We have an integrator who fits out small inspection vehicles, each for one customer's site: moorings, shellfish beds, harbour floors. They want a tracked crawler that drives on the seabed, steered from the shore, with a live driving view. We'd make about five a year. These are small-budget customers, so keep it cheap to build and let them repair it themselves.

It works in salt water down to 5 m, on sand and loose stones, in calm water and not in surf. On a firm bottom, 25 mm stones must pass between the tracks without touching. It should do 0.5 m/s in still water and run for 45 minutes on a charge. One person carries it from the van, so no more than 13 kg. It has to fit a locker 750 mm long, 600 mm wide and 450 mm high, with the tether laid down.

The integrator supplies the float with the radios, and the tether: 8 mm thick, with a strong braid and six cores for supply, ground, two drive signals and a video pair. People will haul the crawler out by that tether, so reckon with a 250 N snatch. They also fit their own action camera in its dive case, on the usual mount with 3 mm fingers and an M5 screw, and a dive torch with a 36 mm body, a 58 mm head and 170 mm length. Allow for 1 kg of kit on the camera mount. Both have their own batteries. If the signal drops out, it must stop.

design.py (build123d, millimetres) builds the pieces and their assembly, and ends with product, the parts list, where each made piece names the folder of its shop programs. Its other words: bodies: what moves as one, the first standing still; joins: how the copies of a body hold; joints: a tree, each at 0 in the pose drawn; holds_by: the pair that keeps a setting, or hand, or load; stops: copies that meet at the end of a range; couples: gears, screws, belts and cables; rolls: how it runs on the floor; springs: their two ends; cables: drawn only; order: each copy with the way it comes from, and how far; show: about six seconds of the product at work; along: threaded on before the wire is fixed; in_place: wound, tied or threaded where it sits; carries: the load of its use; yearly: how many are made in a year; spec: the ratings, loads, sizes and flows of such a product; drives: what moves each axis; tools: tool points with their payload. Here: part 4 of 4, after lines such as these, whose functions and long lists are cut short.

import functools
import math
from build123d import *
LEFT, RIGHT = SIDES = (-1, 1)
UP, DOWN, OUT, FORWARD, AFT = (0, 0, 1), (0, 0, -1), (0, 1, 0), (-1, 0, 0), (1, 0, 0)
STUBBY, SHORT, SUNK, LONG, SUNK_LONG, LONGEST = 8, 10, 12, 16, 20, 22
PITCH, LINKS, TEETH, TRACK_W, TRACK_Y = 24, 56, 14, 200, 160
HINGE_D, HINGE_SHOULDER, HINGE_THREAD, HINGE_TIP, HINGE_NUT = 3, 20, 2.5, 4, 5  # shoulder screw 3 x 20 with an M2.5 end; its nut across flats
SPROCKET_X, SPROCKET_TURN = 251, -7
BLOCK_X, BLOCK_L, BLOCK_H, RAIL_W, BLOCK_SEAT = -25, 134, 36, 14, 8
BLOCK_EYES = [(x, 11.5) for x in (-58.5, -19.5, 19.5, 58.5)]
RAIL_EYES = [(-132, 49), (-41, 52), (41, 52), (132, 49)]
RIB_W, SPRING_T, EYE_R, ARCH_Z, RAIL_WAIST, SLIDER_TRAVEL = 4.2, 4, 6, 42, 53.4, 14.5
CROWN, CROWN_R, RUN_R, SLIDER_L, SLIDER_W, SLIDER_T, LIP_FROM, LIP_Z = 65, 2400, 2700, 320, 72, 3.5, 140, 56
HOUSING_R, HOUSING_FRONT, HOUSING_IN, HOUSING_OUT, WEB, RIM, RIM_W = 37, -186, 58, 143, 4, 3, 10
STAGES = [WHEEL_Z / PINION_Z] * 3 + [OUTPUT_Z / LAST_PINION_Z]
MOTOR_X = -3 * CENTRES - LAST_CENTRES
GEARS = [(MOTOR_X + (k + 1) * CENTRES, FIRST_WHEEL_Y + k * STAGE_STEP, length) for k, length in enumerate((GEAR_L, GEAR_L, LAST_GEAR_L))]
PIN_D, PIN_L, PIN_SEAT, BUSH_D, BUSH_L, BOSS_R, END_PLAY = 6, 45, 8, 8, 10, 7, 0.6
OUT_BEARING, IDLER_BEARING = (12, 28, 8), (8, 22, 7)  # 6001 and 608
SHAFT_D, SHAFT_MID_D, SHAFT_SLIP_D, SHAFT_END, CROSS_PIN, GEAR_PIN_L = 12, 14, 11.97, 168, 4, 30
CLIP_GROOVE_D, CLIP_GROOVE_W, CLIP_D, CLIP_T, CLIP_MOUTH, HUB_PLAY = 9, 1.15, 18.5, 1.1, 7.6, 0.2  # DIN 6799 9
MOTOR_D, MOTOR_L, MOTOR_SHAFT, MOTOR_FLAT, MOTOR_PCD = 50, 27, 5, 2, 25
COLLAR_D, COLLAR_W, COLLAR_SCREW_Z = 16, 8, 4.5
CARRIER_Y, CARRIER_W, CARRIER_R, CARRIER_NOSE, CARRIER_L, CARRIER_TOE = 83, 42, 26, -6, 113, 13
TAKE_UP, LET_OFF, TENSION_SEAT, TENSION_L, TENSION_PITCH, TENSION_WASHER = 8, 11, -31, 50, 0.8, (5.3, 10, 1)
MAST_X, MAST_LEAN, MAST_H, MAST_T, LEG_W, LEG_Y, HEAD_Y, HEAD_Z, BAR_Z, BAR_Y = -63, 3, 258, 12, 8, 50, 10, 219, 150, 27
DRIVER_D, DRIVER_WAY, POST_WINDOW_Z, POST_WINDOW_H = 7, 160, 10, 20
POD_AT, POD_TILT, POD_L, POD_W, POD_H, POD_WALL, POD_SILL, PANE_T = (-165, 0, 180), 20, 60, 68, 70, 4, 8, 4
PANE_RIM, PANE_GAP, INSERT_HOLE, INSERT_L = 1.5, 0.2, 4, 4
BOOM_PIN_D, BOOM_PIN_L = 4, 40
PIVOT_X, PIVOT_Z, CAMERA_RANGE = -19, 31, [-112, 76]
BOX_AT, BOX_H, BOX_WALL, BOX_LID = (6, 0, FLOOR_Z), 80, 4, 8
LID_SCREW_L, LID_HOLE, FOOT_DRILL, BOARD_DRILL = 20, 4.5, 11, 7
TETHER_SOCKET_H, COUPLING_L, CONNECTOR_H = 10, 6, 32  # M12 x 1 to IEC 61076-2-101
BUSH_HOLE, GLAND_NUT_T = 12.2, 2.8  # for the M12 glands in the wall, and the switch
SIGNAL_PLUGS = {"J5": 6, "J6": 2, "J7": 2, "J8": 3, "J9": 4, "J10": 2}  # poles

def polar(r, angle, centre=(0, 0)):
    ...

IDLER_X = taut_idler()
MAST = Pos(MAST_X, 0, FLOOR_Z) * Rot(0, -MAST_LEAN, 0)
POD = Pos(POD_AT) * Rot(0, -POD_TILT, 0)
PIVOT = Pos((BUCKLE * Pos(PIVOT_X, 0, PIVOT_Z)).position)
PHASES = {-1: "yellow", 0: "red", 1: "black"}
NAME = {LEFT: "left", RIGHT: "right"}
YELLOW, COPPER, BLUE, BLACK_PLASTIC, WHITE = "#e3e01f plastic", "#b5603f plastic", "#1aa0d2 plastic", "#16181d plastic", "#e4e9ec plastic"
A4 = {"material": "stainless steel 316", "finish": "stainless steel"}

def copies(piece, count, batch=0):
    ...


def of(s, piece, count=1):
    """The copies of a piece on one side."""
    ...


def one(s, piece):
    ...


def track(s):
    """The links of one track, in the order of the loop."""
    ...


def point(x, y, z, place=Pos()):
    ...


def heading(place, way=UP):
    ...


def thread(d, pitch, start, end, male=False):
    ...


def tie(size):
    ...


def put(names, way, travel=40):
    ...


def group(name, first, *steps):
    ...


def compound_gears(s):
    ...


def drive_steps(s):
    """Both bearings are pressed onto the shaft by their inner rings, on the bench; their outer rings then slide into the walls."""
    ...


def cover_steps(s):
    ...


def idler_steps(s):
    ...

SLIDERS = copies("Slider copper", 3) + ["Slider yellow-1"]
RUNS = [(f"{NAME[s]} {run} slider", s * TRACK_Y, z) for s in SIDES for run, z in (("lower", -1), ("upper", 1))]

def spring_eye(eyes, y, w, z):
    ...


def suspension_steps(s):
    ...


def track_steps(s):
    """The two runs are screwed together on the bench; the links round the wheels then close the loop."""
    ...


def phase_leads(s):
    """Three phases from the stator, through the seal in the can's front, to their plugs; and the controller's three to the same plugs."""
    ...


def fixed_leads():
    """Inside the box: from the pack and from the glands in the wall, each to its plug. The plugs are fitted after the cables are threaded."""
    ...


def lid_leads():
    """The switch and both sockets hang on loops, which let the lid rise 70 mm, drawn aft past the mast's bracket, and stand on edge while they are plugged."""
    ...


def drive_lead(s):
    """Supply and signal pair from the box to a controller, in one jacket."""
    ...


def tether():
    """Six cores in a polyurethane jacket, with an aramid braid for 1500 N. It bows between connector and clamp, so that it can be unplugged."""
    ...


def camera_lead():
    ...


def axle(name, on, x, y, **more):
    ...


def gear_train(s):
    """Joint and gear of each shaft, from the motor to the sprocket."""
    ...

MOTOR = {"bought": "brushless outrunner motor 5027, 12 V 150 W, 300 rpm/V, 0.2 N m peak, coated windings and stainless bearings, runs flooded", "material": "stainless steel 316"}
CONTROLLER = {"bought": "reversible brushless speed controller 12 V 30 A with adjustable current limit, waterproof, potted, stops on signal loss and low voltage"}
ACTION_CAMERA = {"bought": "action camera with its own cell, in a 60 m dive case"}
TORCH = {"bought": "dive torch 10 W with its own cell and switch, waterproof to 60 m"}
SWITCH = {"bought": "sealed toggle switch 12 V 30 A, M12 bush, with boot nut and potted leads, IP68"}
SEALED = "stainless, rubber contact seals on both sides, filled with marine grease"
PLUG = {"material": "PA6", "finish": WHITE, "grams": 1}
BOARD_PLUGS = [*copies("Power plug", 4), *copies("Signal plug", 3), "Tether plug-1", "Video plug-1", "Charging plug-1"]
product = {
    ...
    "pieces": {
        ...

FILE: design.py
        **{name: {"bought": size, **A4} for name, size in {
            "Motor screw, nylon patch": "ISO4762 M3x8", "Sprocket bolt, nylon patch": "ISO4762 M3x20", "Box lid screw": f"ISO4762 M4x{LID_SCREW_L}", "Tension screw": f"ISO4017 M5x{TENSION_L}",
            "Hinge nut": f"ISO10511 M{HINGE_THREAD}", "Keeper nut": "ISO10511 M5", "Box lid washer": "ISO7089 M4", "Tension washer": "ISO7089 M5", "Pod screw, nylon patch": f"ISO7380 M3x{STUBBY}",
            "Pinion set screw, nylon patch": "ISO4026 M3x5", "Collar set screw, nylon patch": "ISO4026 M4x6", "Dome nut": "DIN1587 M5", "Rod screw": "ISO4026 M3x8",
            "Boom pin": f"grooved pin ISO 8740, {BOOM_PIN_D} x {BOOM_PIN_L}, A4", "Gear pin": f"ISO2338 {PIN_D}x{PIN_L}", "Drive pin": f"ISO2338 {CROSS_PIN}x{GEAR_PIN_L}",
            "Hub clip": f"DIN6799 {CLIP_GROOVE_D}"}.items()},
        **{f"{kind} bearing {ring}": {"bought": "deep-groove ball bearing {}-2RS, {} x {} x {}, {}".format(number, *sizes, SEALED), **A4}
           for kind, number, sizes in (("Output", 6001, OUT_BEARING), ("Idler", 608, IDLER_BEARING)) for ring in ("inner", "outer")},
        "Shaft seal": {"bought": "radial shaft lip seal 12 x 18 x 3, NBR, rubber-cased, without spring", "material": "rubber NBR", "finish": "black rubber"},
        "Rod insert": {"bought": "INSERT M3x4", **A4},
        "Pod insert": {"bought": "knurled bond-in insert M3 x 4, A4", **A4, "threads": [thread(3, 0.5, (0, 0, 0), (0, 0, -INSERT_L))]},
        "Lead seal": {"bought": "slit multi-hole sealing insert 10 x 6 for three wires of 2 mm", "material": "rubber NBR", "finish": "black rubber"},
        "Gear bush": {"bought": "polymer plain bush 6 x 8 x 10 for use under water", "material": "acetal (POM)", "finish": "dark grey plastic"},
        "Collar": {"bought": "set collar for bearings 8 x 16 x 8, with a nose of 12 x 1, A4", **A4, "threads": [thread(4, 0.7, (COLLAR_D / 2, 0, COLLAR_SCREW_Z), (IDLER_BEARING[0] / 2, 0, COLLAR_SCREW_Z))]},
        "Motor stator": {**MOTOR, "finish": "copper", "grams": 90, "threads": [thread(3, 0.5, (*polar(MOTOR_PCD / 2, 45 + 90 * k), 0), (*polar(MOTOR_PCD / 2, 45 + 90 * k), -5)) for k in range(4)]},
        "Motor rotor": {**MOTOR, "finish": "black paint", "grams": 60},
        "Speed controller": {**CONTROLLER, "material": "FR4", "finish": "grey plastic", "grams": 28},
        "Controller potting": {**CONTROLLER, "material": "resin", "finish": "clear", "grams": 25},
        "Battery": {"bought": "lithium-ion battery pack 11.1 V 5 Ah, three 21700 cells, with 30 A protection board and thermistor", "material": "PVC", "finish": "blue plastic", "grams": 230},
        "Lid O-ring": {"bought": "O-ring 105 x 2, NBR 70", "material": "rubber NBR", "finish": "black rubber"},  # stretched by 1.2% in its groove
        **{name: {"bought": "GLAND M12", "material": "PA6", "finish": BLACK_PLASTIC} for name in ("Drive gland", "Camera gland")},
        "Gland seal": {"bought": "sealing washer for M12 cable glands, 12 x 16 x 1.5", "material": "rubber EPDM", "finish": "black rubber"},
        "Gland nut": {"bought": "gland lock nut M12 x 1.5, nickel-plated brass", "material": "brass C360", "finish": "chrome", "threads": [thread(12, 1.5, (0, 0, 0), (0, 0, GLAND_NUT_T))]},
        "Relief valve": {"bought": "pressure relief valve for underwater housings, M12 x 1.5, opens at 0.3 bar, takes a vacuum pump's adapter", "material": "acetal (POM)", "finish": BLACK_PLASTIC, "grams": 6,
                         "threads": [thread(12, 1.5, (0, 0, 0), (0, 0, -BOX_LID), True)]},
        "Power plug": {"bought": "connector pair XT30UPB and XT30U, 15 A", "material": "PA6", "finish": YELLOW, "grams": 2},
        **{name: {"bought": f"connector pair JST XH, {SIGNAL_PLUGS[socket]} poles", **PLUG} for name, socket in (("Signal plug", "J6"), ("Tether plug", "J5"), ("Video plug", "J8"), ("Charging plug", "J9"))},
        **{f"Phase plug {colour}": {"bought": "bullet connector pair 3.5 mm, 30 A, gold-plated, sealed in an adhesive-lined heat-shrink sleeve", "material": "LDPE", "finish": f"{colour} plastic", "grams": 2}
           for colour in PHASES.values()},
        "Tether socket": {"bought": "eight-pole bulkhead socket M12, 2 A, rear thread M16 x 1.5, with O-ring and potted leads, IP68 to 10 m", **A4, "grams": 20,
                          "threads": [thread(16, 1.5, (0, 0, 0), (0, 0, -BOX_LID), True), thread(12, 1, (0, 0, TETHER_SOCKET_H), (0, 0, TETHER_SOCKET_H - COUPLING_L - 1))]},
        "Tether connector": {"bought": "eight-pole cable plug M12, 2 A, moulded onto the tether, IP68 to 10 m", "material": "PA6", "finish": BLACK_PLASTIC, "grams": 14,
                             "threads": [thread(12, 1, (0, 0, 0), (0, 0, -COUPLING_L), True)]},
        "Charging socket": {"bought": "four-pole panel socket 4 A, M12 x 1.5, with O-ring and screw cap, IP68", "material": "PA6", "finish": BLACK_PLASTIC, "grams": 6,
                            "threads": [thread(12, 1.5, (0, 0, 0), (0, 0, -BOX_LID), True)]},
        "Main switch": {**SWITCH, "material": "PA6", "finish": BLACK_PLASTIC, "grams": 22, "threads": [thread(12, 0.75, (0, 0, 0), (0, 0, BOX_LID + 4), True)]},
        "Switch boot": {**SWITCH, "material": "stainless steel 316", "finish": "black rubber", "grams": 5, "threads": [thread(12, 0.75, (0, 0, 0), (0, 0, 4.5))]},
        "Lead potting": {"bought": "marine epoxy potting compound, 0.5 ml", "material": "resin", "finish": "clear"},
        "Silica gel": {"bought": "silica gel sachet 1 g", "material": "fabric", "finish": WHITE, "grams": 1},
        "Tether wrap": {"bought": "self-amalgamating tape, 10 wide", "material": "rubber EPDM", "finish": "grey plastic"},
        "Driving camera": {"bought": "board camera 34 x 34, 5 V 0.6 W, analogue video, M12 lens", "material": "FR4", "finish": "dark grey plastic", "grams": 14},
        "Camera buckle": {"bought": "action camera buckle on a flat adhesive mount", "material": "PC", "finish": BLACK_PLASTIC, "grams": 20},
        "Dive case": {**ACTION_CAMERA, "material": "PC", "finish": "clear", "grams": 65},
        "Action camera": {**ACTION_CAMERA, "material": "PC", "finish": "#30343f plastic", "grams": 116},
        "Lens port": {**ACTION_CAMERA, "material": "PC", "finish": BLACK_PLASTIC, "grams": 8},
        "Port glass": {**ACTION_CAMERA, "material": "glass", "finish": "clear", "grams": 4},
        "Case latch": {**ACTION_CAMERA, "material": "PC", "finish": BLACK_PLASTIC, "grams": 8},
        "Thumb screw": {"bought": "action camera thumb screw M5 x 20", "material": "stainless steel 316", "finish": BLACK_PLASTIC, "grams": 10, "threads": [thread(5, 0.8, (0, 0, -10), (0, 0, -20), True)]},
        "Torch": {**TORCH, "material": "ABS", "finish": BLACK_PLASTIC, "grams": 220},
        "Torch bezel": {**TORCH, "material": "ABS", "finish": "#eef06a plastic", "grams": 15},
        "Torch lens": {**TORCH, "material": "glass", "finish": "white plastic", "grams": 15},
        "Tie pad": {"bought": "self-adhesive cable tie pad 25 x 25", "material": "PA6", "finish": WHITE},
        "Boom tie": tie("7.6 x 300"), "Short boom tie": tie("7.6 x 200"), "Neck tie": tie("4.8 x 200"), "Torch tie": tie("4.8 x 250"),
        "Controller tie": tie("4.8 x 120"), "Head tie": tie("3.6 x 140"), "Rod tie": tie("3.6 x 100"), "Pad tie": tie("3.6 x 100"),
    },
    "bodies": {
        "frame": ["Floor-1"],
        **{f"{NAME[s]} track": [one(s, n) for n in ("Sprocket", "Sprocket hub", "Hub clip", "Shear pin", "Output shaft", "Drive pin", "Output gear")] + of(s, "Sprocket bolt, nylon patch", 4) + of(s, "Output bearing inner", 2) for s in SIDES},
        **{f"{NAME[s]} gear {k + 1}": [gear, *of(s, "Gear bush", 6)[2 * k:2 * k + 2]] for s in SIDES for k, gear in enumerate(compound_gears(s))},
        **{f"{NAME[s]} rotor": [one(s, n) for n in ("Motor rotor", "Motor pinion", "Pinion set screw, nylon patch")] for s in SIDES},
        "front axle": ["Front tube-1", *copies("Axle liner", 2), *copies("Axle sleeve", 2), *copies("Stub axle", 2), *copies("Idler bearing inner", 4), *copies("Collar", 2), *copies("Collar set screw, nylon patch", 2)],
        **{f"{NAME[s]} idler": [one(s, "Idler"), *of(s, "Idler bearing outer", 2)] for s in SIDES},
        **{f"{NAME[s]} tension screw": [one(s, "Tension screw"), one(s, "Keeper nut")] for s in SIDES},
        **{name: [f"Slider rail-{k + 1}", SLIDERS[k], *copies("Slider screw", 4, k), *copies("Rail screw", 8, k)] for k, (name, _, _) in enumerate(RUNS)},
        "camera": ["Dive case-1", "Action camera-1", "Lens port-1", "Port glass-1", "Case latch-1"],
    },
    "joins": [
        *[[pin, f"Drive housing {NAME[s]}-1", "press"] for s in SIDES for pin in of(s, "Gear pin", 3)],
        *[[bush, compound_gears(s)[k // 2], "press"] for s in SIDES for k, bush in enumerate(of(s, "Gear bush", 6))],
        *[[one(s, inner), one(s, outer), "press"] for s in SIDES for inner, outer in (("Drive pin", "Output shaft"), ("Shear pin", "Output shaft"), ("Lead seal", "Motor can"), ("Stub axle", "Axle liner"))],
        *[[one(s, "Shaft seal"), f"Housing plate {NAME[s]}-1", "press"] for s in SIDES],
        *[[one(s, "Hub clip"), one(s, "Output shaft"), "snap"] for s in SIDES],
        *[[ring, one(s, "Output shaft"), "press"] for s in SIDES for ring in of(s, "Output bearing inner", 2)],
        *[[ring, one(s, "Idler"), "press"] for s in SIDES for ring in of(s, "Idler bearing outer", 2)],
        *[[nut, name, "press"] for s in SIDES for nut, name in zip(of(s, "Hinge nut", 2 * LINKS), 2 * track(s))],
        *[[liner, "Front tube-1", "press"] for liner in copies("Axle liner", 2)],
        *[[plug, "Power board-1", "solder"] for plug in BOARD_PLUGS],
        *[[name, "Camera pod-1", "glue"] for name in ("Pod window-1", "Lead potting-1", "Camera cradle-1", "Pod stay-1", *copies("Pod insert", 2))],
        # These six stick by their own adhesive tape
        ["Camera buckle-1", "Camera pod-1", "glue"], ["Tie pad-1", "Camera pod-1", "glue"], ["Tie pad-3", "Camera pod-1", "glue"], ["Tie pad-2", "Spine-1", "glue"], ["Battery pad-1", "Battery-1", "glue"],
        ["Silica gel-2", "Battery-1", "glue"],
        ["Rod insert-1", "Mast frame-1", "press"],  # knurled, and melted in
        ["Boom pin-1", "Camera stand-1", "press"], ["Tether rod-1", "Rod tendon-1", "press"],
        *[[name, "Torch boom-1", "tie"] for name in ("Boom tie-1", "Short boom tie-1")],
        ["Pad tie-1", "Tie pad-2", "tie"], ["Neck tie-1", "Torch-1", "tie"], ["Torch tie-1", "Torch-1", "tie"], ["Torch tie-1", "Torch boom-1", "tie"],
        *[[name, "Mast frame-1", "tie"] for name in copies("Head tie", 2)],
        *[[name, "Tether rod-1", "tie"] for name in copies("Rod tie", 2)],
        *[[one(s, "Controller tie"), held, "tie"] for s in SIDES for held in (one(s, "Controller potting"), "Floor-1")],
    ],
    "joints": [
        *[axle(f"{NAME[s]} track", "frame", SPROCKET_X, s * TRACK_Y) for s in SIDES],
        *[axle(f"{NAME[s]} gear {k + 1}", "frame", SPROCKET_X + x, s * y) for s in SIDES for k, (x, y, _) in enumerate(GEARS)],
        *[axle(f"{NAME[s]} rotor", "frame", SPROCKET_X + MOTOR_X, s * HOUSING_IN) for s in SIDES],
        {"name": "track tension", "type": "slide", "on": "frame", "moves": "front axle", "at": point(IDLER_X, 0, 0), "axis": list(FORWARD), "range": [-LET_OFF, TAKE_UP]},
        *[axle(f"{NAME[s]} tension screw", "frame", IDLER_X + TENSION_SEAT, s * CARRIER_Y, axis=list(AFT), range=[360 * mm / TENSION_PITCH for mm in (-LET_OFF, TAKE_UP)]) for s in SIDES],
        *[axle(f"{NAME[s]} idler", "front axle", IDLER_X, s * TRACK_Y) for s in SIDES],
        # A slider also pitches on its ribs. Its travel ends with its lip on the drive and the springs' arches on its back. Only the rise is listed
        *[{"name": name, "type": "slide", "on": "frame", "moves": name, "at": point(BLOCK_X, y, z * CROWN), "axis": [0, 0, -z], "range": [0, SLIDER_TRAVEL]} for name, y, z in RUNS],
        {"name": "camera tilt", "type": "hinge", "on": "frame", "moves": "camera", "at": point(0, 0, 0, PIVOT), "axis": [0, 1, 0], "range": CAMERA_RANGE, "holds_by": ["Camera buckle-1", "Dive case-1"]},
    ],
    "stops": [{"joint": "track tension", "at": end, "between": ["Front tube-1", "Idler carrier-1"]} for end in (-LET_OFF, TAKE_UP)],
    "springs": [{"copy": frame, "from": ["frame", spring_eye(BLOCK_EYES, y, w, z)], "to": [name, spring_eye(RAIL_EYES, y, w, z)]}
                for k, (name, y, z) in enumerate(RUNS) for frame, w in zip(copies("Spring frame", 2, k), SIDES)],
    "couples": [
        *[{"follows": fast, "drive": slow, "ratio": -ratio, "between": [small, large]} for s in SIDES for (fast, small), (slow, large), ratio in list(zip(gear_train(s), gear_train(s)[1:], STAGES))[::-1]],
        *[{"follows": f"{NAME[s]} idler", "drive": f"{NAME[s]} track", "ratio": 1, "between": [one(s, "Idler"), one(s, "Sprocket")], "belt": name} for s in SIDES for name in track(s)],
        {"follows": "track tension", "drive": "left tension screw", "ratio": TENSION_PITCH / 360, "between": ["Axle liner-1", "Tension screw-1"]},
        {"follows": "right tension screw", "drive": "track tension", "ratio": 360 / TENSION_PITCH, "between": ["Tension screw-2", "Axle liner-2"]},
    ],
    "rolls": {"along": list(FORWARD), "wheels": [[f"{NAME[s]} track", one(s, "Sprocket")] for s in SIDES]},
    # 0.2 N m at the motor x 29.2 x 0.8 gives 4.7 N m; the controller's current limit, set to 5.4 A, holds it to 4.
    # That is 74 N on each track, and 13 MPa at the tooth roots of the last two stages. 2,630 rpm gives 90 rpm and 0.5 m/s.
    "drives": [{"joint": f"{NAME[s]} track", "by": [one(s, "Motor stator"), one(s, "Motor rotor")], "rated": 2, "peak": 4, "speed": 540, "brake": False} for s in SIDES],
    "tools": [{"on": "Camera pod-1", "at": point(0, 0, POD_H / 2, POD), "payload_kg": 1}],
    "carries": [{"on": ["Camera pod-1"], "newtons": 10}],
    # Rails
    #   11.1 V, 15 A: battery, J1, blade fuse F1, J2, main switch (the stop: it cuts both drives), then J3 and J4 to the controllers, 6.3 A each at most.
    #   Charging, 12.6 V, 2 A: capped socket in the lid, J9, diode D4, F1, and the pack's protection board, with the main switch off.
    #   The pack's thermistor goes through J10 and J9 to the socket, so that the charger sees the cells' temperature.
    #   11.1 V, 1.1 A: from the switched rail through resettable fuse F2 and J5 up the tether, for the radios on the float.
    #   5 V, 0.12 A: regulator U1, through J8 to the driving camera.
    # Left and right motor: three phase leads, each through a sealed bullet plug, from its controller, which reads the rotor from the windings; there is no brake and no encoder.
    # Controllers: supply from J3 and J4, throttle pulses from J6 and J7, in one jacket each. They stop when the pulses do.
    # Driving camera: 5 V, ground and video on J8; the video goes on up the tether.
    # Tether, through the socket in the lid to J5: supply, ground, two throttle signals and the video pair. It is drawn cut off, without the float that carries the radios
    # Torch and action camera run on their own cells.
    "cables": [tether(), camera_lead(), *[drive_lead(s) for s in SIDES], *[wire for s in SIDES for wire in phase_leads(s)], *fixed_leads(), *lid_leads()],
    # Cables are threaded and plugged in before their lids go on, and the tracks are closed with the front axle let off; neither has a step
    "order": [
        {"put": ["Rear spacer-1"]},
        *drive_steps(LEFT), *drive_steps(RIGHT),
        put("Spine-1", FORWARD, 200), put("Tenon screw-1", DOWN), put("Tie pad-2", (0, -1, 0)),
        put("Floor-1", FORWARD, 280), put(copies("Housing screw", 4), DOWN), put(copies("Floor screw", 3), DOWN),
        *cover_steps(LEFT), *cover_steps(RIGHT),
        put(copies("Block foot", 2), UP, 70), put(copies("Floor screw", 7)[3:] + copies("Foot screw", 4), DOWN),
        group("front axle", "Front tube-1", *[put(one(s, n), (0, s, 0), 130) for s in SIDES for n in ("Idler carrier", "Axle sleeve", "Axle liner", "Stub axle")],
              put(copies("Keeper nut", 2), DOWN), put(copies("Tension washer", 2), FORWARD), put(copies("Tension screw", 2), FORWARD, 60)),
        put("@front axle", UP, 70), put(copies("Floor screw", 15)[7:], DOWN),
        *idler_steps(LEFT), *idler_steps(RIGHT),
        *[put([one(s, "Speed controller"), one(s, "Controller potting")], UP, 70) for s in SIDES],
        {"put": copies("Controller tie", 2), "in_place": "tied"},
        put([one(s, f"Phase plug {colour}") for s in SIDES for colour in PHASES.values()], UP, 70),
        group("board", "Power board-1", put(BOARD_PLUGS, UP)),
        group("battery box", "Battery box-1", put(copies("Gland seal", 3), FORWARD),
              *[step for gland, nut in (("Camera gland-1", 2), ("Drive gland-1", 1), ("Drive gland-2", 3)) for step in (put(gland, FORWARD), {"put": [f"Gland nut-{nut}"], "path": [[8, 0, 0], [0, 0, 40]]})],
              put("Gland seal-4", AFT), put("Relief valve-1", AFT), {"put": ["Gland nut-4"], "path": [[-8, 0, 0], [0, 0, 40]]},
              put("@board", UP), put(copies("Board screw", 4), UP, 45), put("Battery-1", UP, 80), put("Battery pad-1", UP), put("Silica gel-2", UP), put("Lid O-ring-1", UP)),
        put("@battery box", UP, 70), put(copies("Floor screw", 19)[15:], DOWN),
        *suspension_steps(LEFT), *suspension_steps(RIGHT),
        group("mast", "Mast frame-1", {"put": ["Tether guide-1"], "path": [heading(MAST, (0, 0, MAST_T + 1)), heading(MAST, (45, 0, 0))]}, put("Mast screw-4", heading(MAST, AFT), 50),
              put("Rod insert-1", (0, -1, 0)), put("Rod tendon-1", heading(MAST)), put("Rod screw-1", (0, -1, 0)), put("Tether rod-1", heading(MAST)),
              *[put(one(s, n), (0, s, 0)) for s in SIDES for n in ("Mast strut", "Mast screw")]),
        put("@mast", UP, 120), put("Ballast plate-1", DOWN, 60), put(copies("Ballast screw", 4, 1), DOWN, 60),
        group("box lid", "Box lid-1", put(["Tether socket-1", "Charging socket-1"], UP), put("Main switch-1", DOWN), put("Switch boot-1", UP)),
        {"put": ["@box lid"], "path": [[0, 0, 45], [20, 0, 0], [0, 0, 25]]}, put(copies("Box lid washer", 8), UP), put(copies("Box lid screw", 8), UP),
        *track_steps(LEFT), *track_steps(RIGHT),
        group("pod", "Camera pod-1", put(copies("Pod insert", 2), heading(POD, DOWN))),
        group("camera stand", "Camera stand-1", put("@pod", heading(POD)), put(copies("Pod screw, nylon patch", 2), heading(POD, DOWN), DRIVER_WAY + 2 * STUBBY),
              put("Torch boom-1", OUT, 80), put("Boom pin-1", AFT, 50), put("Tie pad-1", (0, -1, 0)), put("Tie pad-3", OUT)),
        put("@camera stand", UP, 300), put(copies("Ballast screw", 4), DOWN, 80),
        put("Pod stay-1", (0, -1, 0), 50), put("Mast screw-3", heading(MAST, AFT)),
        put("Tether connector-1", UP), put("Tether clamp-1", heading(MAST, AFT)), put(copies("Clamp screw", 4), heading(MAST, AFT)),
        group("cradle", "Camera cradle-1", put("Silica gel-1", heading(POD, AFT)), put("Driving camera-1", heading(POD, FORWARD)), put(copies("Cradle screw", 2), heading(POD, FORWARD), 50)),
        put("@cradle", heading(POD, FORWARD), 70), {"put": ["Lead potting-1"], "in_place": "poured"}, put("Pod window-1", heading(POD, FORWARD)),
        put("Camera buckle-1", heading(POD)), put(["Dive case-1", "Action camera-1", "Lens port-1", "Port glass-1", "Case latch-1"], UP), put("Thumb screw-1", OUT), put("Dome nut-1", (0, -1, 0)),
        put(["Torch-1", "Torch bezel-1", "Torch lens-1"], UP),
        {"put": ["Torch tie-1", "Neck tie-1", "Pad tie-1", "Boom tie-1", "Short boom tie-1", *copies("Head tie", 2), *copies("Rod tie", 2)], "in_place": "tied"},
        {"put": ["Tether wrap-1"], "in_place": "wound"},
    ],
    "show": [
        {"light": True, "seconds": 0.5},
        {"move": {"roll": 400}, "seconds": 2.5},
        {"move": {"camera tilt": -30}, "seconds": 0.8},
        {"move": {"camera tilt": 20}, "seconds": 0.8},
        {"move": {"roll": 0, "camera tilt": 0}, "seconds": 2},
    ],
    "spec": {"grams": 8000,
             "volts": 11.1, "watts": 60, "run_hours": 0.75, "ip": 68, "depth_m": 5, "use": "outdoor, wet, salt water", "celsius": [0, 40]},
}
